Kick-off: right below-knee prosthetic leg

Our customer is a rehabilitation service that fits walking legs, keeps them on its own books and repairs them in its clinics. It wants one everyday leg that its technicians can align, maintain and repair themselves. It takes 400 a year. Each wearer's limb is scanned.

**Wearer and loads**
- 82 kg wearer. The peak walking load is 1,000 N, acting 115 mm ahead of the shank's line at push-off and 50 mm behind it at heel strike.
- 15 N m of twist about the shank.
- 3 million steps. Structural tests follow ISO 10328, with a 2,240 N proof load at both points.
- At least 12 mm of vertical give, without bottoming at 1,000 N.

**Fit**
- The limb's rounded end, about 35 mm in radius, is 350 mm above the ground.
- The foot goes into a size 45 running shoe, 278 mm long inside. The shoe comes off at home, so what is in it should look like a foot.
- Between shoe and socket, nothing may stand more than 60 mm ahead of or behind the shank's line, so that trousers hang normally.
- Alignment of at least 6 degrees in pitch and roll, both at once. Toe-out is free to set. Height can be set over at least 20 mm at fitting.
- The leg stays on against a 100 N pull, without straps.

**Mass, care and cost**
- 2.6 kg complete, with shoe and whatever is worn on the limb.
- Rain, sweat and street grit.
- A clinic technician renews tired cushioning in 30 minutes with hand tools, without disturbing the wearer's socket.
- 1,500 euros to make, without shoe, limb covering and fitting time. If cost and mass conflict, bring me the numbers; the service has to afford 400 a year and their spares.

Processes and suppliers are open.

The designer's answer:

**What one step does to the column**

Push-off governs: 1,000 N at 115 mm bends the shank with 115 N m, and the proof load with 258 N m. Heel strike gives only 50 N m. Everything that guides, aligns and absorbs shock has to fit between the shoe and a limb that ends 350 mm above the ground, so column height is scarce.

I start with the vertical give. A coil spring round the slide is the obvious layout. At about 100 N/mm, 6 mm wire on a 30 mm mean diameter needs nearly 5 working coils. With end coils and 15 mm of stroke that is about 55 mm long. Between the top of the guide and the cap above it I have 23 mm. A bowed leaf spring beside the column uses none of that height, and it comes off by drawing two pivot rods. I choose the leaf, in front.

The pivots lie 135 mm apart. Under load the bow stands about 35 mm off the line between them. One steel strip of the right stiffness would be 2.9 mm thick and see about 790 MPa. Three 2 mm leaves share the bending: 1,000 × 35 / (3 × 32 × 2² / 6) = 547 MPa, against some 760 MPa that I expect the steel to endure. PTFE foil keeps the leaves from rubbing. I estimate 90 to 100 N/mm, so the 15 mm stroke closes at 1,350 to 1,500 N, and a rubber bumper takes the rest.

**Steel or carbon**

Carbon springs would be lighter; I estimate 0.4 kg over the whole leg. They also need a lay-up mould for each shape, and hand work on each piece. Steel leaves and blades are laser-cut, rolled and hardened, and the blades are also milled to their taper; another stiffness needs no new mould. At 400 a year and 1,500 euros I draw steel first, though it overruns the mass allowance; the choice stays open until you have both prices.

**A slide that neither bends nor turns**

The slide runs in two PTFE-lined bushes, 46 mm apart between centres. They take up to 115 / 0.046 = 2,500 N each, or 9.3 MPa on the smaller. The tube is bent hardest from the upper bush upward: 115 N m on a section modulus of 498 mm³ gives 231 MPa at every step. The proof load makes that 517 MPa, at which 7075 aluminium would yield, so the tube is 420 stainless, turned, hardened to 48 HRC and ground. The alignment pyramid and its dome are one piece with it, so no joint between them carries the ankle's moment. The lower journal is 18 mm rather than 20 so that the lower bush can drop through the upper seat.

Twist could be left to the leaf, but its eyes have 0.4 mm of side play and the leaves are soft in torsion. Instead a 17-tooth spline inside the tube takes it. 15 N m at a 5.95 mm radius is 2,520 N, about 6 MPa over the flanks. A bronze nut slides on a 42CrMo4 post standing in the outer tube's floor. The 0.04 mm of lash is 0.4 degrees at the foot. A rubber washer on the post stops the slide at full length.

The outer tube is 7075, turned and milled, with both bush seats bored in one chucking. A wiper and a bellows keep grit out. The top cap, leaf eyes and collar are milled from 7075.

**Holding on to the limb**

A pin lock needs some 30 mm below the liner, and I have 6 mm between the liner and the floor of the socket's anchor. Suction needs no height. The seal closes off a section of about 4,400 mm², so 0.03 MPa of vacuum holds 130 N. A bought seal-in liner, a one-way valve with a release button and a diaphragm pump in the foot do this. The blade's bend works the pump at each step, and a 3 mm hose down the inner side joins it to the valve.

The socket is printed in PA12 powder from the scan and painted airtight. Laminating over a plaster cast would put hand labour into 400 one-offs. Its end is only 22 to 28 mm in radius near the bottom, and the usual four-hole plate puts its screws at 25.5 mm. So an aluminium bowl is bonded in from inside, and a 30 mm tube adapter is screwed to it with four M6 on an 18 mm square. At 12 N m they clamp with about 40 kN, which keeps the joint shut to 40,000 × (19.5² + 7²) / (4 × 19.5) = 220 N m.

Below, a 7075 clamp takes the tube 24.5 mm deep and sits on the dome. Four M8 set screws bear on the pyramid: back one off, drive the opposite one in. The tube is made 20 mm over length and cut at fitting.

**Two blades in a shoe**

The forefoot blade stands behind the outer tube, held by two M8 bolts and a collar with six M5 screws, and curves forward under it. It tapers so that the stress stays fairly even. In the bend it is 35 wide and 7.0 thick with a 134 mm lever: 1,000 × 134 / (35 × 7² / 6) = 469 MPa. The heel blade, bolted underneath with two M6, sees 1,000 × 92 / (44 × 5² / 6) = 502 MPa. Proof load brings 1,050 and 1,120 MPa, against a yield near 1,450. A bronze shim keeps the two from fretting. Rubber pads, a knitted sock and a moulded TPU shell complete the foot.

**Order of assembly and repair**

The cap is pressed and pinned on the inner tube, and the spline nut is bonded in with its post. Bushes, wiper and bellows go on the outer tube; the slide drops in, and a set screw holds the post. The leaf pack is pinned on last. The foot is bolted together and collared to the tube, then gets its sock, shell and shoe. The socket, with bowl and adapter, meets the clamp at the end. Bushes, wiper, screws, pivot bushes, liner, valve and pump are bought.

For a spring change the shoe comes off, four end screws come out and both rods slide sideways. The leaf holds only about 40 N at full length, so no press is needed, and the socket stays untouched. The spline is greased through the lowest inner collar screw's hole.

**Against the brief**

- Walking load: at 1,000 N the springs' 469 to 547 MPa lie under the 760 MPa that I expect the steel to endure, as do the 550 MPa at the heel bolts' holes when the step rolls to the toe. The 3 million steps are to be tested to ISO 10328, at about 1,280 N. The leaves then see 715 MPa and the edges of those holes about 700, too near 760 to count as shown; shot-peening both must be worked out first.
- Proof load: to be tested. The blades should hold. The adapter joint starts to open at 220 N m, short of the 258 N m, but only along one edge: its screws keep the head from tipping over its rim up to 40,000 × 0.0195 = 780 N m. At the 115 N m of a step it stays shut.
- Twist: 6 MPa on the spline; its wear is to be tested.
- Vertical give: met, 15 mm. Not bottoming at 1,000 N rests on the estimated rate, to be measured.
- Limb height and shoe: met; the liner ends at 340 mm and its cushion adds 10, which makes 350, and the shell is 278 mm long and has toes.
- Trouser room: met. The leaf stands 42 mm ahead at rest and at most about 54 mm at full stroke, the collar 41 mm behind.
- Alignment: met, 7 degrees both ways at once. Toe-out turns freely in the clamp.
- Height: met, 25 mm, from 20 longer to 5 shorter than nominal.
- 100 N pull: needs 0.023 MPa of vacuum, to be tested.
- Mass: missed. I estimate 3.0 kg against 2.6; steel springs are the cause. Carbon leaves and blades might just reach 3.0 − 0.4 = 2.6 kg, but that leaves nothing to spare on two estimates, so I must work out their mass as well. Are they worth their moulds and handwork to you, once I have costed both versions?
- Weather: the shell drains and the slide is wiped and covered, but the blades rely on paint, and the leaves are only blackened, which sweat soon gets through: they need a proper coating. To be tested.
- Spring change in 30 minutes: to be timed. The bumper, heel wedge and pads tire too, but are glued in; how to renew them in that time, with the glue's setting, is still to be worked out.
- Cost: not costed. Cut steel springs, printed sockets and bought wear parts serve it.

Two more trade-offs remain. The heel blade is sized for strength and comes out perhaps two to three times as stiff as a carbon one, so the slide and the shoe do the cushioning. And these springs suit one weight; heavier wearers need stiffer ones.

The model below has the springs in steel. Next:

1. Bring you the price and mass of both versions.
2. Work out the open points above for the one you choose, then test it. No leg is released before it has passed the tests above.

design.py (build123d, millimetres) builds the pieces and their assembly, and ends with product, the parts list, where each made piece names the folder of its shop programs. Its other words: bodies: what moves as one, the first standing still; joins: how the copies of a body hold; joints: a tree, each at 0 in the pose drawn; after: joints that move first; holds_by: the pair that keeps a setting, or hand, or load; lifts_off: kept on by its weight, or free to be pulled out; stops: copies that meet at the end of a range; loops: pins that close a linkage; springs: their two ends; cables: drawn only; order: each copy with the way it comes from, and how far; show: about six seconds of the product at work; stands: false if it is held, hung or bolted down; comes_out: pulls right out; along: threaded on before the wire is fixed; flexes: a piece that bends as the hinge; slings: cloth or cord fast to two bodies; bends: pressed aside as the other moves; in_place: wound, tied or threaded where it sits; carries: the load of its use; yearly: how many are made in a year; spec: the ratings, loads, sizes and flows of such a product; turn: leaves its place by turning; drives: what moves each axis; tools: tool points with their payload. Part 1 of 3:

FILE: design.py
"""Right below-knee prosthesis: liner, socket, alignment adapters, leaf-spring shock pylon and spring foot, in its trainer.

Leg frame: z runs up the pylon from the trainer's sole, x toward the toe, y toward the other leg.
"""
import functools
import math

from build123d import *


# ---------------------------------------------------------------- stance and axes
LEAN = 19
LIFT = 24.4  # height of the leg frame's origin over the floor
WEARER_KG, STEP_LOAD = 82, 1000  # this spring grade's wearer, and his peak load in walking, N; heavier wearers get stiffer springs
BALL_X, HEEL_X = 115, -50  # where that load meets the floor
STROKE = 15  # shock slide
ALIGNMENT = 7  # pitch and roll on the pyramid, each way
DORSIFLEXION = 12  # forefoot blade
HEEL_FLEX = 5
UPPER_PIVOT = (18, 254.5)  # x, z
LOWER_PIVOT = (0, 120.5)
EDGE, FINE_EDGE = 0.5, 0.3  # lead-ins and broken edges

# ---------------------------------------------------------------- socket and liner
SOCKET_WALL, BRIM_WALL, WALL_TAPER = 4.5, 3.5, (370, 440)  # the wall thins between these heights
SOCKET_ROWS = [  # z, back, front, outer side, inner side, fullness, shin crest
    (315, -23, 22, -23, 22, 2.0, 0), (319, -28, 27, -26, 25, 2.0, 0), (326, -33, 32, -29, 28, 2.0, 0),
    (340, -37, 36, -36, 35, 2.1, 1), (362, -39, 38, -42, 39, 2.1, 4), (392, -41, 37.5, -44, 40, 2.15, 4),
    (422, -43, 37.5, -46, 40, 2.15, 4), (452, -47, 41, -50, 41, 2.1, 4), (482, -51, 47, -54, 44, 2.1, 4),
    (497, -54, 50, -57, 45, 2.2, 2), (508, -61, 50, -61, 45, 2.5, 1), (521, -63, 51, -63, 46, 2.6, 0),
    (541, -64, 57, -63, 48, 2.6, 0), (570, -64, 60, -62, 48, 2.6, 0)]
SOCKET_BRIM = [(0, 522), (20, 523), (40, 530), (60, 545), (75, 553), (90, 554), (105, 552), (120, 545), (135, 529), (150, 512), (165, 507), (180, 506.5)]  # bearing, z: where its full round begins
SOCKET_Z = SOCKET_ROWS[0][0]
SOCKET_PLAY = 0.25  # round what is fitted into the socket
VALVE_Z, VALVE_TURN, VALVE_SEAT = 362, 160, 42  # height, bearing from the toe, radius of its face
VALVE_STEM, VALVE_REACH, VALVE_D, VALVE_H, VALVE_TAIL = 8, 5, 14, 7, 24
BUTTON_D, BUTTON_H, BUTTON_TRAVEL = 8, 2, 1.5  # lets air in to take the leg off
LINER_WALL, LINER_CUSHION, LINER_GAP = 2.8, 10, 0.2
LINER_Z, CUP_R, CUP_FLARE = 340, 38, 35  # pad, socket and liner share one ball end, which runs out as a cone: total contact
KNIT_Z, KNIT_RIBS, KNIT_DEPTH = 490, 38, 0.4  # ribs of the liner's cover
LINER_KNEE = [  # z, back, front, outer side, inner side, fullness, bend of the knee
    (500, -48, 44, -51, 38, 2.2, 0), (522, -53, 45, -54, 39, 2.2, 4), (545, -66, 47, -55, 40, 2.1, 12),
    (566, -79, 48, -56, 43, 2.1, 21), (586, -98, 38, -59, 46, 2.1, 28), (606, -119, 15, -62, 48, 2.1, 38), (626, -143, -11, -65, 50, 2.1, 45),
    (646, -168, -34, -68, 52, 2.1, 48)]
SEAL_Z, SEAL_H, SEAL_SEAT, SEAL_SQUEEZE = 400, 10, 1.8, 0.55  # sealing ring, let into the liner and squeezed 23%

RIM_D, RIM_T = 45, 2
PLUG_D, PLUG_H, PLUG_HOLLOW, PLUG_LID, PLUG_LEAD = 40, 13, 14, 3, (0.5, 1.5)  # the adapter's head, let into the socket's end
BLOCK_SIDE = [(22, 321), (31, 344), (31.5, 356)]  # radius, z: the bowl's bonded seat in the socket
BLOCK_FLOOR, BLOCK_WALL, END_PAD_TOP = 6, 2, 352.5
BLOCK_FLUTE, BLOCK_FLUTE_AT, BLOCK_FLUTE_Z = 6, 26, 332  # four ribs of the socket lie in them, and take the twist
BOND_GROOVE, BOND_GROOVE_Z = 2, 349  # half of it in each part: the adhesive sets in it as a ring, which locks the bowl in
ANCHOR_PITCH, ANCHOR_L, ANCHOR_TAP, ANCHOR_DRILL = 18, 16, 11.5, 13  # four M6 on a square; the socket's end is too slim for the usual 36
O_RING, O_GROOVE = (37, 2), (2.7, 2.3)  # bore and cord; width, and the land above it
PYLON_D, STUB_BORE, SLIP = 30, 24, 0.05  # standard 30 mm pylon
STUB_Z, STUB_FILLET = 282.5, 2
STUB_SPARE = 20  # the tube is cut to length at fitting: from so much longer than this to 5 shorter, it has the clamp's whole grip
DOME_R, DOME_D, DOME_RIM, PYRAMID_EDGE = 22, 34.4, 1, 1  # standard male pyramid
PYRAMID_TOP, PYRAMID_H, PYRAMID_FLANK, PYRAMID_CORNERS, PYRAMID_ROOT = 17, 11.5, 14, 19, 3
CLAMP_TOP, CLAMP_D, CLAMP_LEAD, RECEIVER_D, RECEIVER_SEAT, RECEIVER_RIM = 307, 36, 1, 39.5, 30.5, 32
RECEIVER_POCKET, RECEIVER_MOUTH = (25, 6.5), (23, 6)  # squares in which the pyramid's top and root tilt both ways at once: width, corner radius
RECEIVER_FOOT, RECEIVER_LIP, RECEIVER_H, RECEIVER_WAIST = 3, 5, 14.5, 20.5  # heights; the lip carries the seat
LUG_H, LUG_AT, LUG_OUT, LUG_SIDES, LUG_R, LUG_SEAT, LUG_SINK = 15, 19, 24.5, (-9, 10), 4, -6, 9  # pinch lug: screw's radius, its faces
LUG_TURN = 30  # the lug points inward and back
SLIT_W, SLIT_SAW, SLIT_OUT, SLIT_DROP = 2, 40, 32, 9  # the saw, and where its centre stops
SET_DROP, SET_L, SET_POINT, SET_PITCH = 4.5, 14, 6.8, 1.25  # M8 set screws meet the flanks this far under the top; at full tilt 5.7 of thread still holds
NECK_WALL = 1.5
NECK_ROWS = [  # z, radius, swell over the lug, swell over the hose, bearing of the hose, swell over the set screws
    (265.5, 21.2, 0, 5.5, 58, 0), (271, 21.2, 0, 4, 58, 1), (277, 21.2, 0.3, 3.1, 58, 1.8), (283, 21.1, 3, 2.8, 58, 0.6), (290, 20.2, 7, 2.2, 66, 0),
    (297, 20.6, 7, 1.5, 70, 0), (305, 20.8, 7, 1.5, 70, 0), (312.4, 20.8, 7, 1.5, 70, 0)]

# ---------------------------------------------------------------- shock unit
CAP_W, CAP_H, CAP_EAR_R = 39, 18, 8
CAP_Z = UPPER_PIVOT[1] - CAP_H / 2
CAP_TOP = CAP_Z + CAP_H
CAP_SPIGOT = (32, 4)  # diameter, height: takes the bellows' cuff
CAP_PIN, CAP_PIN_L, CAP_PIN_PLAY = 5, 12, 0.1  # clocks the cap, on the inner side
FORK_W, FORK_PLAY, FORK_CORNER = 28.4, 0.3, 3.2  # between the ears of both pivots
SLIDE_D, SLIDE_PLAY, SLIDE_BORE, SLIDE_Z, SLIDE_HOLLOW = 20, 0.03, 15.5, 153.5, 103  # inner tube, f7
TAIL_D, TAIL_CONE = 18, (190, 200)  # its lower journal is the smaller, so that the lower bush passes the upper seat
SLIDE_LEAD = (0.3, 1)  # of its end and of the cap's seat
STEM_D, STEM_PRESS, STEM_ROOT, STEM_R = 20.5, 0.03, 19.5, 1  # the cap's seat, and the round undercut at the dome
SPLINE_MODULE, SPLINE_TEETH, SPLINE_ANGLE, SPLINE_LASH = 0.7, 17, 20, 0.04  # involute, inside the inner tube; 15 N m of twist press its flanks with 6 MPa
SPLINE_TOP, SPLINE_L, SPLINE_SPARE = 196, 24, 1.5  # the nut's teeth; the post's are longer by the stroke and the spare
NUT_LUG, NUT_LUG_D, NUT_RELIEF = (8, 3), 17.6, 13.8  # width and height of the nut's lugs, which lie in notches of the tube's end
POST_NECK, POST_CONE, POST_SPIGOT, POST_TAP, POST_BORE = 10, 4, 9, 9, (6, 56)  # the bore's diameter and depth
POST_SCREW_Z, POST_SCREW_L, POST_DIMPLE = 132.5, 12, (4.2, 4.5)  # the dimple's diameter, and its floor from the axis
TUBE_D, TUBE_TOP, TUBE_FLOOR, TUBE_UNDER = 39, 217.5, 137, 135
TUBE_BORE, TUBE_RELIEF = 18.6, 32  # below and between the bushes
FUNNEL_D, FUNNEL_TOP, FUNNEL_LEAD = 21, 187, 2  # guides the lower bush to its seat; a 14 degree cone at each end
RIB_PITCH, RIB_GROOVE, RIB_DEPTH, RIB_TOP, RIB_COUNT = 4, 1.5, 1.2, 211, 5
BARREL_D, BARREL_Z, FLANGE_D, FLANGE_T = 50, (146, 185), 53, 4.5
BARREL_FLAT, BARREL_BACK = 20.5, -24  # flats for the collar and the blade
BARREL_POCKETS = [(-30, -11, 8, 39, 5.2), (-20, -5.5, 12.5, 39, 5.2), (5.5, 12.5, 11.5, 35, 3.2)]  # lighten it inside the collar: from x, to x, floor, height, corner
COLLAR_TAP, BLADE_TAP, GREASE_HOLE = (7.2, 8.4), (10.4, 12.3), 2.5  # depths of tap and drill: all are blind, and leave the bush's seat whole
TINE_W, TINE_DROP, TINE_R, TINE_FLAT, BRIDGE_Z = 20, 11, 6, 18.5, 128
GLAND_THREAD, GLAND_PITCH, GLAND_RELIEF, GLAND_UNDERCUT = 36, 1, (34.4, 2), (36.4, 1.5)
GLAND_D, GLAND_Z, GLAND_H, GLAND_BORE = 43, 211.5, 7.5, 23
GLAND_NECK, GLAND_BEAD = (28.4, 2), (30, 1.5)  # diameter, height: holds the bellows
KNURL_COUNT, KNURL_D, KNURL_DEPTH = 60, 1.5, 0.35
SCRAPER_D, SCRAPER_H = 26, 4  # rod wiper 20 x 26 x 4
BUSH_D, LOWER_BUSH_D, BUSH_H, BUSH_LEAD, BUSH_JOINT = 23, 20, 15, (0.36, 1), 0.3  # wrapped PTFE bushes 20 x 23 x 15 and 18 x 20 x 15, in H7 seats
LOWER_BUSH_Z, SEAT_SPARE = 156.5, 0.5
BUMPER_D, BUMPER_BORE, BUMPER_H, BUMPER_SEAT = 30, 22, 5, (30.2, 1)  # under the cap; its seat's diameter and depth
REBOUND_D, REBOUND_T = 15, 2
BELLOWS_CUFF, BELLOWS_WALL = 1.2, 1.3  # measured along the radius; folded flat it is 5 high, and has 7.5 under the cap at full stroke
BELLOWS_VENT = 1.5  # behind the leaf
BELLOWS_FOLDS = [(17.15, 245.2), (17.15, 241), (16.7, 237), (21.5, 232), (21.5, 231), (17, 226.5), (21.3, 222.4), (21.3, 221), (19.5, 219.1)]  # outside: radius, z
TIE_W, TIE_T, TIE_HEAD, TIE_Z, TIE_TURN = 2.5, 1, (5, 3.6, 4.7), 243, 215

# ---------------------------------------------------------------- leaf spring
# Three tapered steel leaves give its rate, 90 kN/m
# They see 540 MPa at the step load and 715 at 1280 N, and endure 760 from zero without peening; the bumper takes over at 1500 N
LEAF_T, LEAF_W, LEAF_TONGUE = 2, 32, 20
LEAF_PLAN = [(263, 16), (197, LEAF_W), (160, LEAF_W), (103, 26)]  # z, width: seen from the front, inside the sleeve
LEAF_FREE = 0.8  # degrees flatter than they sit: 40 N hold the slide at full length
LEAF_START = (24.3, 260.3, -60)  # x, z and heading of the middle leaf's centre line
LEAF_LEGS = [(16, 0), (40, -28), (3, 0), (360, -13), (3, 0), (80, -9), (24.5, 0)]  # (length, 0) or (radius, turn)
FOIL_T, FOIL_SHORT, HELPER_SHORT = 0.25, 12.5, 1.5  # bearing foil between the leaves; it ends short of the bolts
LEAF_BOLT_AT, LEAF_BOLT_PITCH, LEAF_TAP, LEAF_SHIM = 6, 13, (11.5, 13), (6, 12, FOIL_T)
SLEEVE_WALL = 0.7
EYE_W, EYE_R, EYE_DEPTH, EYE_FLOOR, EYE_LIPS, EYE_CORNER = 26, 6, 12, 2.5, (3.2, 2.2), 1.5
EYE_PLAY, EYE_SLOT_R = 0.15, 1.3  # the upper eye's pocket; its corners lie beside the tongues
EYE_SEAT, EYE_SEAT_R, EYE_LEDGE = 20.5, 2.5, 3  # the lower eye's open seat
ROD_D, ROD_PLAY, ROD_SHORT, ROD_TAP, ROD_DRILL = 6, 0.03, 0.2, 10, 13
ROD_THREADS = (4, 3)  # upper, lower
PIVOT_BUSH = (8, 8, 12, 1)  # outside, length, flange, flange thickness

# ---------------------------------------------------------------- collar
COLLAR_Z, COLLAR_H, COLLAR_BACK, COLLAR_FRONT, COLLAR_PLAY = 147, 37, -41, 13, 0.05
COLLAR_HALF, CHEEK_HALF, CHEEK_STEP, COLLAR_R, COLLAR_INNER_R = 23.5, 24.5, (-12, -9), 6, 3.05
COLLAR_EDGE_R, COLLAR_HOLE = 3, 5.8  # the holes leave 0.4 each way for the blade's seat, which is milled
SEAM_Z, SEAM_W, SEAM_DEPTH, SEAM_END, SEAM_CUTTER = 157.5, 0.8, 0.5, -16, 20  # groove round the back, and round the barrel's front
COLLAR_PITCH, BLADE_PITCH, BLADE_SINK = 12.5, 17, (15, 5.5)
COLLAR_MID = COLLAR_Z + COLLAR_H / 2
COLLAR_SCREWS = [COLLAR_MID + k * COLLAR_PITCH for k in (1, 0, -1)]
BLADE_BOLTS = [COLLAR_MID + k * BLADE_PITCH / 2 for k in (1, -1)]

# ---------------------------------------------------------------- foot
# Both taper to about 500 MPa at the step load, 1150 at the 2240 N proof load; the steel yields at 1450
# The instep stays thick past the heel bolts, whose holes' edges see 420 MPa, and 550 as the step rolls to the toe
BLADE_PLATE, BLADE_T, BLADE_NECK, BLADE_W, BLADE_FLARE, TOE_R = 8, 7.5, 35, 44, (20, 38), 16
BLADE_START = (BARREL_BACK - BLADE_T, COLLAR_Z + COLLAR_H, -90)  # the back face, which becomes the underside
BLADE_LEGS = [(68, 0), (72, 72), (20, 0), (18, 0), (16, 0), (11, 0), (110, 34), (22, 0)]
BLADE_THICK = [BLADE_T, BLADE_T, 6.3, 5.6, 6.3, 6.3, 4.4, 1.8, 1.8]  # at the ends of those legs
BLADE_SPLIT, SPLIT_FROM = 8, 60
HEEL_T, HEEL_THIN, HEEL_W, HEEL_R, HEEL_SPLIT, HEEL_SPLIT_L = 5, 3, 44, 16, 5, 45
HEEL_LAP = 55  # along the instep to the heel blade's front end
SHIM_T, SHIM_L = 0.3, 36  # bronze between the blades, so that no steel frets on steel
HEEL_LEGS = [(30, 0), (80, 22.5), (46, 0), (14, 0), (45, -21.5), (16, 0)]  # its top face, going back
HEEL_THICK = [HEEL_T, HEEL_T, 4.4, HEEL_THIN, HEEL_THIN, HEEL_THIN, 2]
HEEL_BOLT_AT, HEEL_BOLT_PITCH = 46, 26
WEDGE_W, WEDGE_BACK, WEDGE_NOSE = 30, -6, 18
PAD_T, PAD_W = 4, 40
PUMP_D, PUMP_H, PUMP_BARB, PUMP_PLUNGER = 28, 10, 5, (10, 6)
PUMP_TURN = 32  # up the blade's bend from the instep; the blade moves 1.8 against the arm there at each step
PUMP_PLATE, PUMP_ARM = (16, 40, 3), (8, 9)  # under the heel nuts; the arm's width and depth
SHELL_WALL, SHELL_LIP, SHELL_TOP, SHELL_MOUTH = 2, 2.8, 107.5, (-30, 76, 23)  # mouth: back, front, half width
SHELL_RIM = (-36, 21)  # the rim turns in behind the sock: x and radius of its edge
TOE_POCKET, HEEL_POCKET, POCKET_PLAY = 22, 11, 0.1  # how far the shell grips each blade's end
DRAIN_X, DRAIN_D = 72, 6
SHELL_ROWS = [  # x, outer side, inner side, sole, top, fullness above, below, widest line
    (-90, -4, 4, 44, 52, 2, 2, 48), (-88, -11, 11, 38, 60, 2.1, 2.4, 47), (-84, -18, 18, 34, 73, 2.1, 3, 46),
    (-78, -24, 24, 31, 90, 2.2, 3.5, 46), (-69, -29, 29, 29.5, 108, 2.3, 4, 46), (-56, -32, 32, 28, 122, 2.5, 4.5, 46),
    (-35, -33, 33, 27, 128, 2.7, 4.5, 46), (-5, -33, 32, 24, 123, 2.7, 4.5, 44), (25, -35, 33, 20, 107, 2.5, 4.5, 40),
    (55, -40, 36, 16, 91, 2.3, 4.5, 35), (85, -45, 41, 14, 77, 2.2, 4.5, 31), (115, -46, 44, 14.5, 65, 2.2, 4.5, 30),
    (145, -43, 40, 19, 58, 2.3, 4.5, 33), (168, -35, 31, 26, 54, 2.4, 4, 38), (182, -23, 20, 34, 51, 2.4, 3, 42), (188, -8, 8, 41, 48, 2, 2, 44.5)]
TOE_GAPS, TOE_GAP_W = [(6, 181), (-7, 181), (-18, 177), (-27, 171)], 1.6  # y, and x of the root
SOCK_WALL = 0.8
SOCK_TOPS = [54, 61, 68, 76, 86, 97, 106, 106, 94, 80, 64, 50, 47, 48, 50, 48]  # over the shell's rows
CUFF_ROWS = [(84, -54, 2, -25, 25, 2.6), (104, -47, -8, -23, 23, 3), (116, -39, -13, -21.5, 21.5, 4), (132, -35.5, -18, -20.5, 20.5, 5)]
CUFF_TOP, CUFF_RIBS, CUFF_RIB, CUFF_RIB_Z = [(-60, 133), (10, 117)], 28, 0.35, 108

# ---------------------------------------------------------------- trainer
UPPER_ROWS = [
    (-99, -4, 4, 30, 38, 2, 2, 34), (-97, -12, 12, 24, 47, 2.1, 2.5, 35), (-92, -21, 21, 20, 63, 2.1, 3, 37),
    (-85, -28, 28, 18, 86, 2.1, 3.5, 39), (-75, -33, 33, 16, 110, 2.2, 4, 40), (-60, -37, 37, 15, 127, 2.4, 4.5, 41),
    (-35, -37, 37, 14, 136, 2.7, 4.5, 41), (-5, -37, 36, 12, 131, 2.7, 4.5, 39), (25, -39, 37, 9, 114, 2.5, 4.5, 35),
    (55, -44, 40, 6, 97, 2.4, 4.5, 30), (85, -49, 45, 5, 83, 2.3, 4.5, 27), (115, -50, 48, 6, 70, 2.3, 4.5, 26),
    (145, -47, 44, 10, 63, 2.4, 4.5, 29), (171, -39, 35, 18, 59, 2.5, 4, 34), (188, -25, 21, 28, 55, 2.5, 3, 40), (196, -8, 6, 39, 49, 2, 2, 44)]
SOLE_ROWS = [
    (-106, -5, 5, 16, 27, 2, 2, 21), (-104, -14, 14, 11, 38, 2.5, 2.5, 21), (-98, -25, 25, 8, 52, 3, 3.5, 20),
    (-85, -35, 35, 5, 62, 3.5, 5, 18), (-62, -41, 41, 2.5, 64, 4, 6, 14), (-20, -41, 40, 1, 62, 4, 7, 13), (25, -42, 39, 0.5, 56, 4, 7, 11),
    (60, -48, 43, 0, 48, 4, 7, 9), (97, -53, 49, 0, 44, 4, 7, 8), (134, -52, 48, 4, 46, 4, 7, 12), (164, -45, 41, 12, 52, 4, 7, 20),
    (185, -32, 28, 22, 56, 4, 6, 30), (197, -17, 14, 31, 54, 3, 4, 38), (201, -6, 4, 37, 46, 2, 2, 41)]
OUTSOLE_LINE = [(-115, 30), (-57, 25), (-15, 22), (23, 17), (58, 11.5), (97, 9), (134, 12), (165, 19), (187, 29), (210, 46)]
WELT_LINE = [(-115, 42), (-57, 40), (-15, 38), (23, 31), (58, 22), (97, 19), (134, 22), (165, 29), (187, 38), (210, 53)]
SIPES, SIPE_W = OUTSOLE_LINE[1:8], 2.5  # flex grooves
SHOE_MOUTH = (-30, 36, 19)
SHOE_COLLAR = [(-95, 112), (-75, 109), (-67, 101), (-59, 90), (-47, 86), (-32, 92), (-16, 104), (-3, 110), (14, 108), (45, 107)]
SOLE_GROOVE = [(-115, 20), (-60, 16), (-15, 13), (23, 10), (58, 7.5), (97, 6.5), (128, 8.5)]  # along the white blocks
WELT_GROOVE = [(-115, 36), (-57, 33), (-15, 30.5), (23, 24), (58, 17), (97, 14.5), (134, 17.5), (165, 24.5), (185, 32.5)]
STITCH_W, PANEL_STEP = 1.2, 1
VAMP_SEAM, TOE_CAP = [(50, 10), (62, 38), (74, 53), (86, 64), (100, 73), (106, 90)], [(176, 90), (188, 10)]
PAD_SEAM = [(-110, 74), (-75, 72), (-48, 69), (-20, 76), (0, 86), (14, 97), (20, 140)]
PIPING = 3.5  # round the collar, and standing out from its pad
STITCHES = [[(40, 20), (51, 39), (62, 52), (73, 64)], [(77, 62), (54, 72), (33, 81), (4, 88)],  # the band before the quarter, and the eyestay
            [(-78, 74), (-73, 62), (-66, 50), (-52, 36)], [(-86, 74), (-76, 52), (-65, 36)]]  # the heel counter
LACE_SLOTS, LACE_SLOT, COLLAR_EYELET = [(24, 89), (49, 79)], (12, 3, -22), (-6, 94)  # x, z; length, width, slope
MESH_X, MESH_ROWS, MESH_PITCH, MESH_BEARINGS = 92, 7, 12, (14, 167, 9.5)  # dashes in the knitted toe: first row; from, to and step round the foot
MESH_DASH, MESH_DEPTH = (7, 1.4), 0.8
TONGUE_ROWS = [(90, 34, 25), (104, 26, 27), (118, 18, 29), (129, 14, 30), (133, 13.5, 28)]  # z, centre, radius
TONGUE_T, TONGUE_EDGE, TONGUE_BACK = 4, 2.5, [(17, 140), (13, 124), (20, 105), (40, 84)]
EYELETS, EYELET_Y, EYELET_D, LACE_D, AGLET_D = [57, 69, 81, 93], 20, 7, 4, 2.5
AGLET = [(28, -39, 66), (33, -36, 85)]
LACE_END = [AGLET[-1], (38, -31, 100), (42, -23, 116), (47, -11, 124), (53, 2, 117), (55, 13, 106)]
LACE_BOW = [(55, -14, 105), (53, -9, 112), (48, -17, 109), (44, -25, 102), (42, -38, 93), (31, -38, 94), (13, -33, 97), (10, -31, 104), (20, -31, 106), (31, -29, 111)]
HOSE_D, HOSE_BORE = 3, 2
HOSE_RUN = [  # body, radius, bearing, z
    ("socket", 45, 160, 330), ("socket", 36, 130, 319), ("socket", 26.5, 88, 314), ("receiver", 21.5, 70, 303), ("receiver", 21.3, 56, 283), ("receiver", 21.7, 58, 270),
    ("slider", 26.5, 56, 262), ("slider", 28, 54, 246), ("slider", 26, 42, 230), ("housing", 25, 30, 205), ("housing", 29, 28, 187), ("housing", 29, 35, 146)]

# Standard screws: head diameter, head height, key
CAP_HEADS = {5: (8.5, 5, 4)}
BUTTON_HEADS = {3: (5.7, 1.65, 2), 4: (7.6, 2.2, 2.5), 5: (9.5, 2.75, 3), 6: (10.5, 3.3, 4), 8: (14, 4.4, 5)}
SUNK_HEAD = (13.44, 3.72, 4)
DRILL_POINT = 0.18  # height of a 140 degree point, in diameters
TAP_DRILL = {3: 2.5, 4: 3.3, 5: 4.2, 6: 5, 8: 6.8}
CLEAR = {5: 5.5, 6: 6.6, 8: 9}
WASHERS, NUT = {3: (3.2, 7, 0.5), 5: (5.3, 15, 1), 6: (6.4, 12, 1.6)}, (10, 5.2, 7)

# ---------------------------------------------------------------- worked out
DOME_Z = CAP_TOP + DOME_RIM - math.sqrt(DOME_R ** 2 - (DOME_D / 2) ** 2)  # centre of the alignment joint
PLUG_Z = SOCKET_Z + PLUG_H  # the adapter's seat
PAD_Z = PLUG_Z + BLOCK_FLOOR
TUBE_Z = LOWER_PIVOT[1] - TINE_DROP
RIB_FOOT = BARREL_Z[1] + FLANGE_T
RIB_GROOVES = [RIB_TOP - RIB_PITCH * (k + 1) for k in range(RIB_COUNT)]  # their lower flanks
RING_GROOVE = BARREL_Z[0] - FLANGE_T - RIB_PITCH
UPPER_BUSH_Z = TUBE_TOP - BUSH_H
LOWER_SEAT_TOP = LOWER_BUSH_Z + BUSH_H + SEAT_SPARE
RELIEF_Z = (FUNNEL_TOP + FUNNEL_LEAD, UPPER_BUSH_Z - SEAT_SPARE)
SPLINE_D = SPLINE_MODULE * (SPLINE_TEETH + 2)  # over the post's teeth
POST_NECK_Z = (TUBE_FLOOR, SPLINE_TOP - SPLINE_L - STROKE - SPLINE_SPARE)
POST_TOP = SPLINE_TOP + REBOUND_T
STEM_Z = CAP_Z - CAP_SPIGOT[1]
BUMPER_Z = STEM_Z + BUMPER_SEAT[1] - BUMPER_H
LEAF_HALF = 1.5 * LEAF_T + FOIL_T  # of the three leaves together
BASE = (Align.CENTER, Align.CENTER, Align.MIN)
TOP = (Align.CENTER, Align.CENTER, Align.MAX)


def sin(degrees):
    return math.sin(math.radians(degrees))


def cos(degrees):
    return math.cos(math.radians(degrees))


def on_dome(radius):
    """Height of the pyramid's dome at that radius."""
    return DOME_Z + math.sqrt(DOME_R ** 2 - radius ** 2)


def on_cup(radius):
    """Height of the socket's ball end at that radius."""
    return LINER_Z + CUP_R - math.sqrt(CUP_R ** 2 - radius ** 2)


PYRAMID_NECK = PYRAMID_TOP - 2 * PYRAMID_H * sin(PYRAMID_FLANK) / cos(PYRAMID_FLANK)
PYRAMID_Z = on_dome(PYRAMID_CORNERS / 2)
CLAMP_Z = on_dome(RECEIVER_SEAT / 2)
SET_TIP = (PYRAMID_TOP / 2 - SET_DROP * sin(PYRAMID_FLANK) / cos(PYRAMID_FLANK), PYRAMID_Z + PYRAMID_H - SET_DROP)


def set_turns(tilt):
    """Degrees that a set screw is backed off to sit on its flank, when the receiver leans so far away from its side."""
    reach = lambda lean: SET_TIP[0] * cos(lean) - (SET_TIP[1] - DOME_Z) * sin(lean)
    travel = (reach(PYRAMID_FLANK) - reach(PYRAMID_FLANK + tilt) + SET_POINT / 2 * abs(sin(tilt))) / cos(tilt)
    return math.ceil(360 * travel / SET_PITCH)


# ================================================================ curves and lofts
def poses(start, legs):
    """x, z and heading at each end of the straights and arcs of a strip."""
    out = [start]
    for size, turn in legs:
        x, z, a = out[-1]
        if turn:
            r = math.copysign(size, turn)
            out.append((x + r * (sin(a + turn) - sin(a)), z - r * (cos(a + turn) - cos(a)), a + turn))
        else:
            out.append((x + size * cos(a), z + size * sin(a), a))
    return out


def beside(pose, along=0.0, left=0.0):
    x, z, a = pose
    return (x + along * cos(a) - left * sin(a), z + along * sin(a) + left * cos(a))


def track(start, legs, left):
    """The edges that run beside a strip's line."""
    ends = poses(start, legs)
    return [Edge.make_tangent_arc(beside(a, 0, left), (cos(a[2]), sin(a[2])), beside(b, 0, left)) if turn
            else Edge.make_line(beside(a, 0, left), beside(b, 0, left)) for a, b, (_, turn) in zip(ends, ends[1:], legs)]


def strip(start, legs, right, left, cut=None):
    """Side view of a bent strip between two offsets, with so much cut off its two ends."""
    if cut:
        start, legs = (*beside(start, cut[0]), start[2]), [(legs[0][0] - cut[0], 0), *legs[1:-1], (legs[-1][0] - cut[1], 0)]
    ends = poses(start, legs)
    caps = [Edge.make_line(beside(p, 0, right), beside(p, 0, left)) for p in (ends[0], ends[-1])]
    return Face(Wire([caps[0], *track(start, legs, right), caps[1], *track(start, legs, left)]))


def taper(start, legs, thick):
    """The edges of a blade's milled face, which lies so far left of its line at the ends of its legs."""
    ends = poses(start, legs)
    return [Edge.make_three_point_arc(beside(a, 0, t0), beside(poses(a, [(size, turn / 2)])[-1], 0, (t0 + t1) / 2), beside(b, 0, t1)) if turn
            else Edge.make_line(beside(a, 0, t0), beside(b, 0, t1)) for a, b, (size, turn), t0, t1 in zip(ends, ends[1:], legs, thick, thick[1:])]


def tapered_strip(start, legs, thick):
    """Side view of a blade."""
    plain, milled = track(start, legs, 0), taper(start, legs, thick)
    return Face(Wire([Edge.make_line(plain[0] @ 0, milled[0] @ 0), *milled, Edge.make_line(milled[-1] @ 1, plain[-1] @ 1), *plain]))


def on_strip(pose, along=0.0, left=0.0):
    """A plane on a strip's face: x along it, y across the leg, z to its left."""
    x, z = beside(pose, along, left)
    return Plane((x, 0, z), (cos(pose[2]), 0, sin(pose[2])), (-sin(pose[2]), 0, cos(pose[2])))


def belt(wheels):
    """The outline drawn taut, anticlockwise, round circles (x, y, radius); a negative radius is a hollow."""
    runs = []
    for (x0, y0, r0), (x1, y1, r1) in zip(wheels, wheels[1:] + wheels[:1]):
        a = math.degrees(math.atan2(y1 - y0, x1 - x0) - math.asin((r1 - r0) / math.hypot(x1 - x0, y1 - y0)))
        runs.append((beside((x0, y0, a), 0, -r0), beside((x1, y1, a), 0, -r1), a))
    edges = []
    for (p, q, a), (after, _, _) in zip(runs, runs[1:] + runs[:1]):
        edges.append(Edge.make_line(p, q))
        if math.dist(q, after) > 1e-6:
            edges.append(Edge.make_tangent_arc(q, (cos(a), sin(a)), after))
    return Face(Wire(edges))


def beyond(line, far):
    """What lies between a curve in the side view and the corners far."""
    corners = [line[-1], *far, line[0]]
    return Face(Wire([Edge.make_spline([Vector(p) for p in line]), *(Edge.make_line(p, q) for p, q in zip(corners, corners[1:]))]))


def across(line, far):
    """The same, right across the leg."""
    return Solid.extrude(Plane.XZ.offset(100) * beyond(line, far), (0, 200, 0))


def above(line):
    return across(line, [(line[-1][0], 700), (line[0][0], 700)])


def even(rows, count):
    """Rows at even steps, on curves that pass through the given ones and never overshoot them."""
    steps = [math.hypot(b[0] - a[0], max(abs(v - u) for u, v in zip(a[1:5], b[1:5]))) for a, b in zip(rows, rows[1:])]
    rates = [[(v - u) / h for u, v in zip(a, b)] for a, b, h in zip(rows, rows[1:], steps)]
    slopes = [rates[0], *([2 * p * q / (p + q) if p * q > 0 else 0 for p, q in zip(a, b)] for a, b in zip(rates, rates[1:])), rates[-1]]
    out = []
    for i in range(count):
        s, k = i * sum(steps) / (count - 1), 0
        while k < len(steps) - 1 and s > steps[k]:
            s, k = s - steps[k], k + 1
        t, h = s / steps[k], steps[k]
        out.append([(1 + 2 * t) * (1 - t) ** 2 * a + t * (1 - t) ** 2 * h * p + t * t * (3 - 2 * t) * b + t * t * (t - 1) * h * q
                    for a, b, p, q in zip(rows[k], rows[k + 1], slopes[k], slopes[k + 1])])
    return out


@functools.cache
def fine_rows(*rows):
    return even(rows, 400)


def row_at(rows, station):
    fine = fine_rows(*map(tuple, rows))
    a, b = next((a, b) for a, b in zip(fine, fine[1:]) if b[0] >= station - 1e-6)
    return [u + (v - u) * (station - a[0]) / (b[0] - a[0]) for u, v in zip(a, b)]


def inset(rows, wall):
    """The rows of the room that lies wall inside them."""
    out = []
    for k, row in enumerate(rows):
        a, b = rows[max(k - 1, 0)], rows[min(k + 1, len(rows) - 1)]
        sides = [row[i] + wall * min(math.hypot(1, (b[i] - a[i]) / (b[0] - a[0])), 3.5) * (1 if i % 2 else -1) for i in range(1, 5)]
        out.append([row[0], *sides, *row[5:]])
    return out


def swell(bearing, at, width):
    return math.exp(-(((bearing - at + 180) % 360 - 180) / width) ** 2)


def bearings(count=32):
    return [360 * k / count + 100 for k in range(count)]


def loop(points):
    return Wire([Edge.make_spline(points, periodic=True, parameters=list(range(len(points) + 1)))])


def on_ring(a, u0, u1, v0, v1, full, mid=None, extra=0.0):
    """The point at bearing a of a closed section. full, above and below mid: 2 is an ellipse, 6 nearly a rectangle. extra swells it."""
    mid = (v0 + v1) / 2 if mid is None else mid
    n, high = (full[0], v1 - mid) if sin(a) > 0 else (full[1], mid - v0)
    r = (abs(cos(a)) ** n + abs(sin(a)) ** n) ** (-1 / n)
    return (u0 + u1) / 2 + (r * (u1 - u0) / 2 + extra) * cos(a), mid + (r * high + extra) * sin(a)


def ring(plane, u0, u1, v0, v1, full, mid=None, extra=lambda bearing: 0, count=32):
    return loop([plane.from_local_coords(on_ring(a, u0, u1, v0, v1, full, mid, extra(a))) for a in bearings(count)])


def skinned(*runs):
    """The solid inside lofts (rings, ruled), each of which starts on the last ring of the one before."""
    skins = [face for rings, ruled in runs for face in Shell.make_loft(rings, ruled).faces()]
    return Solid(Shell([Face(runs[0][0][0]), *skins, Face(runs[-1][0][-1])]))


def foot_body(rows, wall=0.0):
    """A smooth solid from heel to toe, or the room inside it."""
    room = [r for r in inset(even(rows, 40), wall) if rows[0][0] + wall <= r[0] + 1e-6 and r[0] - 1e-6 <= rows[-1][0] - wall]
    room = [r for r in room if r[2] - r[1] > 5 and r[4] - r[3] > 5]
    return Solid.make_loft([ring(Plane.YZ.offset(r[0]), *r[1:5], r[5:7], min(max(r[7], r[3] + 2), r[4] - 2)) for r in room])


def shin(bearing):
    """The shin's crest, and the hollow beside it."""
    return swell(bearing, -8, 20) - 0.6 * swell(bearing, -58, 16)


def shank_ring(row, bend=0.0):
    """A section of the socket or the liner."""
    z, x0, x1, y0, y1, n, crest = row
    plane = Plane(((x0 + x1) / 2, 0, z), (cos(bend), 0, sin(bend)), (-sin(bend), 0, cos(bend)))
    return ring(plane, (x0 - x1) / 2, (x1 - x0) / 2, y0, y1, (n, n), extra=lambda a: crest * shin(a))


def on_shank(rows, bearing, z):
    _, *sides, n, crest = row_at(rows, z)
    return Vector(*on_ring(bearing, *sides, (n, n), extra=crest * shin(bearing)), z)


def drawn_in(row, by):
    return [row[0], row[1] + by, row[2] - by, row[3] + by, row[4] - by, *row[5:]]


def section_of(points):
    """Half section of a turned piece, from (radius, z) points."""
    return Plane.XZ * Face(Wire.make_polygon([Vector(p) for p in points]))


def spline_flanks(inside):
    """Points of each involute flank, anticlockwise: of the post, or of the holes that it lies in, whose teeth end at the base circle."""
    pitch = SPLINE_MODULE * SPLINE_TEETH / 2
    base, tip, lash = pitch * cos(SPLINE_ANGLE), pitch + SPLINE_MODULE * (1.25 if inside else 1), 0 if inside else SPLINE_LASH
    involute = lambda r: math.sqrt((r / base) ** 2 - 1) - math.acos(base / r) if r > base else 0
    half = lambda r: 90 / SPLINE_TEETH + math.degrees(involute(pitch) - involute(r) - lash / 2 / pitch)
    radii = ([] if inside else [pitch - 1.25 * SPLINE_MODULE]) + [base + (tip - base) * k / 5 for k in range(6)]
    return [[(r * cos(360 * k / SPLINE_TEETH - side * half(r)), r * sin(360 * k / SPLINE_TEETH - side * half(r))) for r in radii[::side]]
            for k in range(SPLINE_TEETH) for side in (1, -1)]


def spline_outline(inside):
    flanks = spline_flanks(inside)
    return Face(Wire([edge for flank, after in zip(flanks, flanks[1:] + flanks[:1])
                      for edge in (Edge.make_spline([Vector(p) for p in flank]), Edge.make_line(flank[-1], after[0]))]))


BLADE = poses(BLADE_START, BLADE_LEGS)
INSTEP = BLADE[2]  # where the blade's bend ends
HEEL_START = (*beside(INSTEP, HEEL_LAP, -SHIM_T), INSTEP[2] + 180)
HEEL = poses(HEEL_START, HEEL_LEGS)
LEAF = poses(LEAF_START, LEAF_LEGS)
LEAF_END = (*LEAF[-1][:2], LEAF[-1][2] + 180)  # looking back up the leaf
HELPER_START, HELPER_LEGS = (*beside(LEAF_START, HELPER_SHORT), LEAF_START[2]), [(LEAF_LEGS[0][0] - HELPER_SHORT, 0), *LEAF_LEGS[1:]]
FOUR_HOLES = [(x * ANCHOR_PITCH / 2, y * ANCHOR_PITCH / 2) for x, y in ((1, 1), (-1, 1), (-1, -1), (1, -1))]
VALVE_FACE = Plane((VALVE_SEAT * cos(VALVE_TURN), VALVE_SEAT * sin(VALVE_TURN), VALVE_Z), (0, 0, -1), (cos(VALVE_TURN), sin(VALVE_TURN), 0))


# ================================================================ socket and liner (leg frame)
def limb_end(wall=0.0, cushion=0.0):
    """The ball end and the cone above it, or the room inside them."""
    r, top = CUP_R - wall, 700
    rim = (r * cos(CUP_FLARE), LINER_Z + cushion + r * (1 - sin(CUP_FLARE)))
    with BuildPart() as end:
        with BuildSketch(Plane.XZ):
            with BuildLine():
                RadiusArc((0, LINER_Z + cushion), rim, -r)
                Polyline(rim, (rim[0] + (top - rim[1]) * sin(CUP_FLARE) / cos(CUP_FLARE), top), (0, top), (0, LINER_Z + cushion))
            make_face()
        revolve(axis=Axis.Z)
    return end.part


def block_body(grow=0.0):
    """The outside of the socket's block, or its seat."""
    side = [(r + grow, z + grow * k) for (r, z), k in zip(BLOCK_SIDE, (-1, 0, 20))]
    with BuildPart() as body:
        revolve(section_of([(0, side[0][1]), *side, (0, side[-1][1])]))
        with Locations((0, 0, BLOCK_FLUTE_Z - grow)), PolarLocations(BLOCK_FLUTE_AT, 4):
            Cylinder(BLOCK_FLUTE / 2 - grow, PLUG_H, align=TOP, mode=Mode.SUBTRACT)
    return body.part


def bond_ring():
    return Pos(0, 0, BOND_GROOVE_Z) * Solid.make_torus(BLOCK_SIDE[-1][0], BOND_GROOVE / 2)


def wall_at(z):
    low, high = WALL_TAPER
    return SOCKET_WALL + (BRIM_WALL - SOCKET_WALL) * min(max((z - low) / (high - low), 0), 1)


@functools.cache
def socket_room():
    rows = even(SOCKET_ROWS, 60)
    return [inset(rows, wall_at(row[0]))[k] for k, row in enumerate(rows)]


def socket_wall(bearing):
    """Points up the outside, over the brim's full round, and down the inside."""
    edge = lambda a: on_shank(SOCKET_ROWS, a, row_at(SOCKET_BRIM, abs((a + 180) % 360 - 180))[1])
    room, outer, along, r, steps = socket_room(), edge(bearing), edge(bearing + 2) - edge(bearing - 2), BRIM_WALL / 2, [(1 - cos(a)) / 2 for a in range(0, 181, 4)]
    out = along.cross(on_shank(SOCKET_ROWS, bearing, outer.Z + 1) - on_shank(SOCKET_ROWS, bearing, outer.Z - 1)).normalized()
    inner, up = outer - out * BRIM_WALL, out.cross(along).normalized()
    blend = inner - on_shank(room, bearing, inner.Z)
    return ([on_shank(SOCKET_ROWS, bearing, SOCKET_Z + (outer.Z - SOCKET_Z) * t) for t in steps],
            [inner + out * r * (1 + cos(a)) + up * r * sin(a) for a in range(0, 181, 30)],
            [on_shank(room, bearing, LINER_Z + (inner.Z - LINER_Z) * t) + blend * t ** 12 for t in steps[::-1]])


def make_socket():
    runs = [([loop(list(points)) for points in zip(*run)], False) for run in zip(*map(socket_wall, bearings(60)))]
    with BuildPart() as cup:
        add(Solid.make_loft([shank_ring(drawn_in(r, SOCKET_WALL / 2)) for r in even(SOCKET_ROWS, 30) if PLUG_Z < r[0] < LINER_Z + CUP_R + 10]))
        with Locations(VALVE_FACE):  # boss for the valve
            Cylinder(VALVE_D / 2 + 1, VALVE_REACH, align=TOP)
        add(limb_end(), mode=Mode.SUBTRACT)
    with BuildPart() as socket:
        add(skinned(*runs))
        add(cup.part)
        add([block_body(SOCKET_PLAY), bond_ring()], mode=Mode.SUBTRACT)
        with Locations((0, 0, PLUG_Z)):
            Cylinder(PLUG_D / 2 + SOCKET_PLAY, 2 * PLUG_H, align=TOP, mode=Mode.SUBTRACT)
        chamfer(socket.edges().filter_by(GeomType.CIRCLE).sort_by(Axis.Z)[0], EDGE)
        with Locations(VALVE_FACE):
            Cylinder((VALVE_STEM + SOCKET_PLAY) / 2, 3 * VALVE_REACH, align=TOP, mode=Mode.SUBTRACT)
    return socket.part


def liner_rows():
    """z, back, front, outer side, inner side, fullness, shin crest, bend: in the socket, and over the knee."""
    shank = [[*drawn_in(r, LINER_GAP), 0] for r in socket_room()[::2] if PLUG_Z < r[0] < KNIT_Z]
    return shank, shank[-1:] + [[*r[:6], 0, r[6]] for r in LINER_KNEE]


def make_liner():
    """Silicone in a ribbed, knitted cover, with a cushion at its end. It is sold straight, by size; the limb bends it at the knee."""
    shank, knee = liner_rows()
    section = lambda row, under=0.0: shank_ring(drawn_in(row, under)[:7], row[7])
    ribs = [section(r, KNIT_DEPTH * (k % 2)) for k, r in enumerate(even(knee, 2 * KNIT_RIBS + 1))]
    open_end = [knee[-1][0] + 5, knee[-1][1] - 5, knee[-1][2] - 5, *knee[-1][3:]]
    room = Solid.make_loft([section(r, LINER_WALL) for r in shank + even(knee, 20)[1:] + [open_end]])
    with BuildPart() as liner:
        add(skinned(([section(r) for r in shank], False), (ribs, True)))
        add(limb_end(), mode=Mode.INTERSECT)
        add(room & limb_end(LINER_WALL, LINER_CUSHION), mode=Mode.SUBTRACT)
        add(make_liner_seal(), mode=Mode.SUBTRACT)
    return liner.part


def seal_body(under, past=0.0):
    return Solid.make_loft([shank_ring(drawn_in(row_at(socket_room(), z), under)) for z in (SEAL_Z - past, SEAL_Z + SEAL_H + past)])


def make_liner_seal():
    """Seals the liner against the socket's wall"""
    with BuildPart() as seal:
        add(seal_body(-SEAL_SQUEEZE))
        add(seal_body(SEAL_SEAT, 1), mode=Mode.SUBTRACT)
    return seal.part

def make_valve():
    """One-way valve with a release button; its tail hangs down the socket and takes the hose."""
    with BuildPart() as valve:
        Cylinder(VALVE_D / 2, VALVE_H, align=BASE)
        fillet(valve.edges().group_by(Axis.Z)[-1], 2)
        Cylinder(VALVE_STEM / 2, VALVE_REACH, align=TOP)
        with Locations(Plane((0, 0, VALVE_H / 2), z_dir=(1, 0, 0))):
            Cylinder(VALVE_H / 2 - 0.5, VALVE_TAIL, align=BASE)
            Cylinder(1, VALVE_TAIL, align=BASE, mode=Mode.SUBTRACT)
        with Locations((0, 0, VALVE_H)):
            Cylinder(1.5, VALVE_H + VALVE_REACH, align=TOP, mode=Mode.SUBTRACT)
            Cylinder(BUTTON_D / 2 + SLIP, BUTTON_H, align=TOP, mode=Mode.SUBTRACT)
    return valve.part


def make_valve_button():
    """Its spring and seat lie inside the valve; same origin as the valve"""
    with BuildPart() as button:
        with Locations((0, 0, VALVE_H + BUTTON_H)):
            Cylinder(BUTTON_D / 2, 2 * BUTTON_H - BUTTON_TRAVEL, align=TOP)
        fillet(button.edges().group_by(Axis.Z)[-1], 2 * EDGE)
        with Locations((0, 0, VALVE_H)):
            Cylinder(1.5 - SLIP, VALVE_H, align=TOP)
    return button.part


# ================================================================ adapters
def block_hollow():
    """Radius and z of the bowl's inside, from its floor up to the ball end."""
    (r0, z0), (r1, z1), _ = BLOCK_SIDE
    r = r1 - BLOCK_WALL
    return [(r - (z1 - PAD_Z) * (r1 - r0) / (z1 - z0), PAD_Z), (r, z1), (r + EDGE / 2, on_cup(r + EDGE / 2))]


def make_socket_block():
    """A bowl, bonded into the socket's end from inside: the ankle's moment shears the bond with 1.4 MPa. The adapter is screwed to it metal on metal,
    and their joint stays shut to 215 N m; leg frame"""
    hollow, skirt, (lead, long) = block_hollow(), PLUG_D / 2 + SLIP, PLUG_LEAD
    low, top = BLOCK_SIDE[0][1], BLOCK_SIDE[-1][1]
    with BuildPart() as block:
        add(block_body())
        revolve(section_of([(0, PAD_Z), *hollow, (0, top)]), mode=Mode.SUBTRACT)
        revolve(section_of([(0, low), (skirt + lead, low), (skirt, low + long), (skirt, PLUG_Z), (0, PLUG_Z)]), mode=Mode.SUBTRACT)
        add([limb_end(), bond_ring()], mode=Mode.SUBTRACT)
        with Locations(Plane.XY.offset(PAD_Z)), Locations(*FOUR_HOLES):
            CounterSinkHole(CLEAR[6] / 2, SUNK_HEAD[0] / 2, counter_sink_angle=90)
    return block.part


def make_end_pad():
    """Closed-cell foam that fills the bowl over the screws' heads and cups the liner's end; it is peeled out to reach them"""
    with BuildPart() as pad:
        revolve(section_of([(0, PAD_Z), *block_hollow(), (0, BLOCK_SIDE[-1][1])]))
        add(limb_end(), mode=Mode.SUBTRACT)
        split(bisect_by=Plane.XY.offset(END_PAD_TOP), keep=Keep.BOTTOM)
    return pad.part


def make_tube_adapter():
    """A 30 mm pylon whose head is piloted and sealed in the block, and whose rim bears on the socket's end; origin on its seat. Its holes are blind, so that no air gets in."""
    rim, end, stub, head, (lead, long), (wide, land) = -PLUG_H, STUB_Z - PLUG_Z, (PYLON_D - SLIP) / 2, PLUG_D / 2, PLUG_LEAD, O_GROOVE
    with BuildPart() as adapter:
        revolve(section_of([(0, rim), (PLUG_HOLLOW / 2, rim), (PLUG_HOLLOW / 2, 0), (head - lead, 0), (head, -long), (head, -land), (O_RING[0] / 2, -land),
                            (O_RING[0] / 2, -land - wide), (head, -land - wide), (head, rim), (RIM_D / 2, rim), (RIM_D / 2, rim - RIM_T + EDGE), (RIM_D / 2 - EDGE, rim - RIM_T),
                            (stub, rim - RIM_T), (stub, end + EDGE), (stub - EDGE, end), (STUB_BORE / 2, end), (STUB_BORE / 2, rim - PLUG_LID), (0, rim - PLUG_LID)]))
        fillet([e for e in adapter.edges().filter_by(GeomType.CIRCLE) if abs(e.radius - stub) < 0.01 and e.center().Z > end + 2 * EDGE], STUB_FILLET)
        with Locations(*FOUR_HOLES):
            Cylinder(3, ANCHOR_TAP, align=TOP, mode=Mode.SUBTRACT)
            Cylinder(TAP_DRILL[6] / 2, ANCHOR_DRILL, align=TOP, mode=Mode.SUBTRACT)
    return adapter.part


def make_adapter_seal():
    with BuildPart() as seal:
        Torus(sum(O_RING) / 2, O_RING[1] / 2)
    return seal.part


def set_screw_plane(bearing, z=0.0):
    """At a set screw's tip, z pointing out along the screw."""
    r, h = SET_TIP
    out = (cos(PYRAMID_FLANK) * cos(bearing), cos(PYRAMID_FLANK) * sin(bearing), -sin(PYRAMID_FLANK))
    return Plane((r * cos(bearing), r * sin(bearing), h - z), (-sin(bearing), cos(bearing), 0), out)


def lug_outline():
    """The clamp's top end with its pinch lug."""
    with BuildSketch() as lug:
        Circle(CLAMP_D / 2)
        with Locations((sum(LUG_SIDES) / 2, LUG_OUT / 2)):
            Rectangle(LUG_SIDES[1] - LUG_SIDES[0], LUG_OUT)
        fillet(lug.vertices().group_by(Axis.Y)[-1], LUG_R / 2)
        fillet([v for v in lug.vertices() if 1 < v.Y < CLAMP_D / 2], LUG_R + 0.2)
    return lug.sketch


def pocket_outline(wide, corner):
    with BuildSketch() as pocket:
        RectangleRounded(wide, wide, corner, rotation=-LUG_TURN)
    return pocket.sketch


def make_tube_clamp():
    """Pyramid receiver below, slit clamp for the 30 mm pylon above; origin on its rim."""
    top, step = CLAMP_TOP - CLAMP_Z, STUB_Z - CLAMP_Z
    with BuildPart() as clamp:
        revolve(section_of([(0, 0), (RECEIVER_RIM / 2, 0), (RECEIVER_D / 2, RECEIVER_FOOT), (RECEIVER_D / 2, RECEIVER_H),
                            (CLAMP_D / 2, RECEIVER_WAIST), (CLAMP_D / 2, top), (0, top)]))
        extrude(Plane.XY.offset(top - LUG_H) * lug_outline(), LUG_H)
        revolve(section_of([(0, step), (PYLON_D / 2, step), (PYLON_D / 2, top - CLAMP_LEAD), (PYLON_D / 2 + CLAMP_LEAD, top), (0, top)]), mode=Mode.SUBTRACT)
        extrude(pocket_outline(*RECEIVER_MOUTH), RECEIVER_LIP, mode=Mode.SUBTRACT)
        extrude(Plane.XY.offset(RECEIVER_LIP) * pocket_outline(*RECEIVER_POCKET), step - RECEIVER_LIP, mode=Mode.SUBTRACT)
        with Locations((0, 0, DOME_Z - CLAMP_Z)):
            Sphere(DOME_R, mode=Mode.SUBTRACT)
        with Locations(*[set_screw_plane(90 * k - LUG_TURN, CLAMP_Z) for k in range(4)]):
            Cylinder(4, 2 * SET_L, align=BASE, mode=Mode.SUBTRACT)
        with BuildSketch(Plane.YZ):
            with Locations((SLIT_OUT, top)):
                SlotCenterToCenter(2 * SLIT_DROP, SLIT_SAW, rotation=90)
        extrude(amount=SLIT_W / 2, both=True, mode=Mode.SUBTRACT)
        with Locations(Plane((LUG_SEAT, LUG_AT, top - LUG_H / 2), z_dir=(1, 0, 0))):
            Cylinder(2.5, LUG_OUT, align=BASE, mode=Mode.SUBTRACT)
            Cylinder(CLEAR[5] / 2, -LUG_SEAT, align=BASE, mode=Mode.SUBTRACT)
            Cylinder(LUG_SINK / 2, LUG_OUT, align=TOP, mode=Mode.SUBTRACT)
    return clamp.part


@functools.cache
def neck_body(wall=0.0):
    rows = even(NECK_ROWS, 14)
    if wall:
        rows = [[2 * rows[0][0] - rows[1][0], *rows[0][1:]], *rows, [2 * rows[-1][0] - rows[-2][0], *rows[-1][1:]]]
    return Solid.make_loft([ring(Plane.XY.offset(z), wall - r, r - wall, wall - r, r - wall, (2, 2), count=48,
                                 extra=lambda a: lug * (swell(a, 72 + LUG_TURN, 24) + swell(a, 108 + LUG_TURN, 24)) * 0.93 + hose * swell(a, at, 24)
                                 + screw * sum(swell(a, 90 * k, 20) for k in range(4)))
                            for z, r, lug, hose, at, screw in rows])


def make_neck_sleeve():
    """Neoprene cuff over the adapters and the hose; it is folded down to reach the screws."""
    with BuildPart() as sleeve:
        add(neck_body())
        add(neck_body(NECK_WALL), mode=Mode.SUBTRACT)
    return sleeve.part


# ================================================================ shock unit
def cap_outline():
    with BuildSketch() as outline:
        Circle(CAP_W / 2)
        Rectangle(UPPER_PIVOT[0] + CAP_H / 2, CAP_W, align=(Align.MIN, Align.CENTER))
    return outline.sketch


def fork_outline():
    """The gap between the cap's ears; its corners are milled past the throat"""
    throat = UPPER_PIVOT[0] - EYE_R - FORK_PLAY
    with BuildSketch() as fork:
        with Locations((throat, 0)):
            Rectangle(CAP_W, FORK_W, align=(Align.MIN, Align.CENTER))
        with Locations(*[(throat, side * (FORK_W / 2 - FORK_CORNER)) for side in (1, -1)]):
            Circle(FORK_CORNER)
    return fork.sketch


def make_top_cap():
    """Pressed onto the inner tube from below, up to the dome, against which the leaf pushes it; origin on the pylon's axis, level with the pivot."""
    with BuildPart() as cap:
        extrude(cap_outline(), CAP_H / 2, both=True)
        fillet(cap.edges().filter_by(Axis.Y).group_by(Axis.X)[-1], CAP_EAR_R)
        with Locations((0, 0, -CAP_H / 2)):
            Cylinder(CAP_SPIGOT[0] / 2, CAP_SPIGOT[1], align=TOP)
        with BuildSketch(Plane.XZ):
            with Locations((UPPER_PIVOT[0], 0)):
                Circle(ROD_D / 2)
        extrude(amount=CAP_W, both=True, mode=Mode.SUBTRACT)
        extrude(Plane.XY.offset(CAP_H / 2) * fork_outline(), -CAP_H - FORK_PLAY, mode=Mode.SUBTRACT)
        with Locations((0, 0, BUMPER_Z - UPPER_PIVOT[1])):
            Cylinder(BUMPER_SEAT[0] / 2, BUMPER_H, align=BASE, mode=Mode.SUBTRACT)
        Hole(STEM_D / 2)
        chamfer([e for e in cap.edges().filter_by(GeomType.CIRCLE) if abs(e.radius - STEM_D / 2) < 0.01 and e.center().Z > 0], EDGE)
        with Locations(Plane(Vector(), z_dir=(0, 1, 0))):
            Cylinder(CAP_PIN / 2, CAP_W, align=BASE, mode=Mode.SUBTRACT)
    return cap.part


def beside_flank():
    """What is milled away beside one flank of the pyramid, with the radius at its root."""
    with BuildSketch() as notch:
        Polygon((PYRAMID_NECK / 2, PYRAMID_Z), (DOME_D, PYRAMID_Z), (DOME_D, PYRAMID_Z + PYRAMID_H), (PYRAMID_TOP / 2, PYRAMID_Z + PYRAMID_H), align=None)
        fillet(notch.vertices().sort_by(Axis.X)[0], PYRAMID_ROOT)
    return notch.sketch


def make_inner_tube():
    """Slide, dome and standard male pyramid in one piece, so that no joint carries the ankle's moment; its wall is whole between the bushes; leg frame."""
    r, tail, seat, (lead, long) = (SLIDE_D - SLIDE_PLAY) / 2, (TAIL_D - SLIDE_PLAY) / 2, (STEM_D + STEM_PRESS) / 2, SLIDE_LEAD
    top, bore, end, cove = PYRAMID_Z + PYRAMID_H, SLIDE_BORE / 2, SLIDE_Z + SLIDE_HOLLOW, STEM_ROOT / 2 + STEM_R
    runs_out = (seat, CAP_TOP - STEM_R - math.sqrt(STEM_R ** 2 - (cove - seat) ** 2))
    with BuildPart() as tube:
        with BuildSketch(Plane.XZ):
            with BuildLine():
                Polyline((PYRAMID_CORNERS / 2, PYRAMID_Z), (PYRAMID_CORNERS / 2, top - PYRAMID_EDGE), (PYRAMID_CORNERS / 2 - PYRAMID_EDGE, top), (0, top),
                         (0, end + DRILL_POINT * SLIDE_BORE), (bore, end), (bore, SLIDE_Z + EDGE), (bore + EDGE, SLIDE_Z), (tail - lead, SLIDE_Z), (tail, SLIDE_Z + long),
                         (tail, TAIL_CONE[0]), (r, TAIL_CONE[1]), (r, STEM_Z), (seat, STEM_Z + long), runs_out)
                ThreePointArc(runs_out, (STEM_ROOT / 2, CAP_TOP - STEM_R), (cove, CAP_TOP))
                Polyline((cove, CAP_TOP), (DOME_D / 2, CAP_TOP), (DOME_D / 2, CAP_TOP + DOME_RIM))
                RadiusArc((DOME_D / 2, CAP_TOP + DOME_RIM), (PYRAMID_CORNERS / 2, PYRAMID_Z), -DOME_R)
            make_face()
        revolve(axis=Axis.Z)
        for k in range(4):
            extrude(Rot(0, 0, 90 * k) * (Plane.XZ * beside_flank()), DOME_R, both=True, mode=Mode.SUBTRACT)
        with Locations((0, 0, SLIDE_Z)):  # notches for the nut's lugs; they stay below the lower bush
            Box(NUT_LUG[0], SLIDE_D, NUT_LUG[1], align=BASE, mode=Mode.SUBTRACT)
        with Locations(Plane((0, 0, UPPER_PIVOT[1]), z_dir=(0, 1, 0))):
            Cylinder((CAP_PIN + CAP_PIN_PLAY) / 2, STEM_D, align=BASE, mode=Mode.SUBTRACT)
    return tube.part


def make_spline_nut():
    """Bonded into the inner tube, where the twist shears the bond with 1 MPa, and keyed to it by two lugs; it slides on the post, and its top meets the rebound washer; leg frame"""
    r, (wide, high), teeth, bore = SLIDE_BORE / 2 - SLIP, NUT_LUG, SPLINE_TOP - SPLINE_L, NUT_RELIEF / 2
    with BuildPart() as nut:
        with Locations((0, 0, SLIDE_Z)):
            Cylinder(NUT_LUG_D / 2, high, align=BASE)
            Cylinder(r, SPLINE_TOP - SLIDE_Z, align=BASE)
            with PolarLocations((wide - SLIP) / 2, 2):
                Box(r, SLIDE_D, high + FINE_EDGE, align=(Align.MIN, Align.CENTER, Align.MIN), mode=Mode.SUBTRACT)
            Cylinder(bore, teeth - SLIDE_Z, align=BASE, mode=Mode.SUBTRACT)
        chamfer(nut.edges().group_by(Axis.Z)[-1], FINE_EDGE)
        extrude(Plane.XY.offset(teeth) * spline_outline(inside=True), SPLINE_L, mode=Mode.SUBTRACT)
    return nut.part


def make_spline_post():
    """Stands in the outer tube's floor and takes the foot's twist; its neck lets it follow the slide. Air passes over the tips of its teeth; leg frame"""
    r, neck, (low, high), (dimple, floor) = SPLINE_D / 2, POST_NECK / 2, POST_NECK_Z, POST_DIMPLE
    bore, end = POST_BORE[0] / 2, BRIDGE_Z + POST_BORE[1]
    with BuildPart() as post:
        revolve(section_of([(bore, BRIDGE_Z), (r - EDGE, BRIDGE_Z), (r, BRIDGE_Z + EDGE), (r, low), (neck, low + POST_CONE), (neck, high - POST_CONE), (r, high), (r, SPLINE_TOP),
                            (POST_SPIGOT / 2, SPLINE_TOP), (POST_SPIGOT / 2, POST_TOP), (0, POST_TOP), (0, end + DRILL_POINT * POST_BORE[0]), (bore, end)]))
        extrude(Plane.XY.offset(BRIDGE_Z) * spline_outline(inside=False), POST_TOP - BRIDGE_Z, mode=Mode.INTERSECT)
        with Locations((0, 0, POST_TOP)):
            Cylinder(2.5, POST_TAP, align=TOP, mode=Mode.SUBTRACT)
            Hole(TAP_DRILL[5] / 2)
        with Locations(Plane((0, floor, POST_SCREW_Z), z_dir=(0, 1, 0))):
            Cylinder(dimple / 2, r, align=BASE, mode=Mode.SUBTRACT)
    return post.part


def tine_outline():
    with BuildSketch() as tine:
        with Locations((0, TUBE_Z)):
            Rectangle(TINE_W, TUBE_UNDER - TUBE_Z, align=(Align.CENTER, Align.MIN))
        fillet(tine.vertices().group_by(Axis.Y)[0], TINE_R)
    return tine.sketch
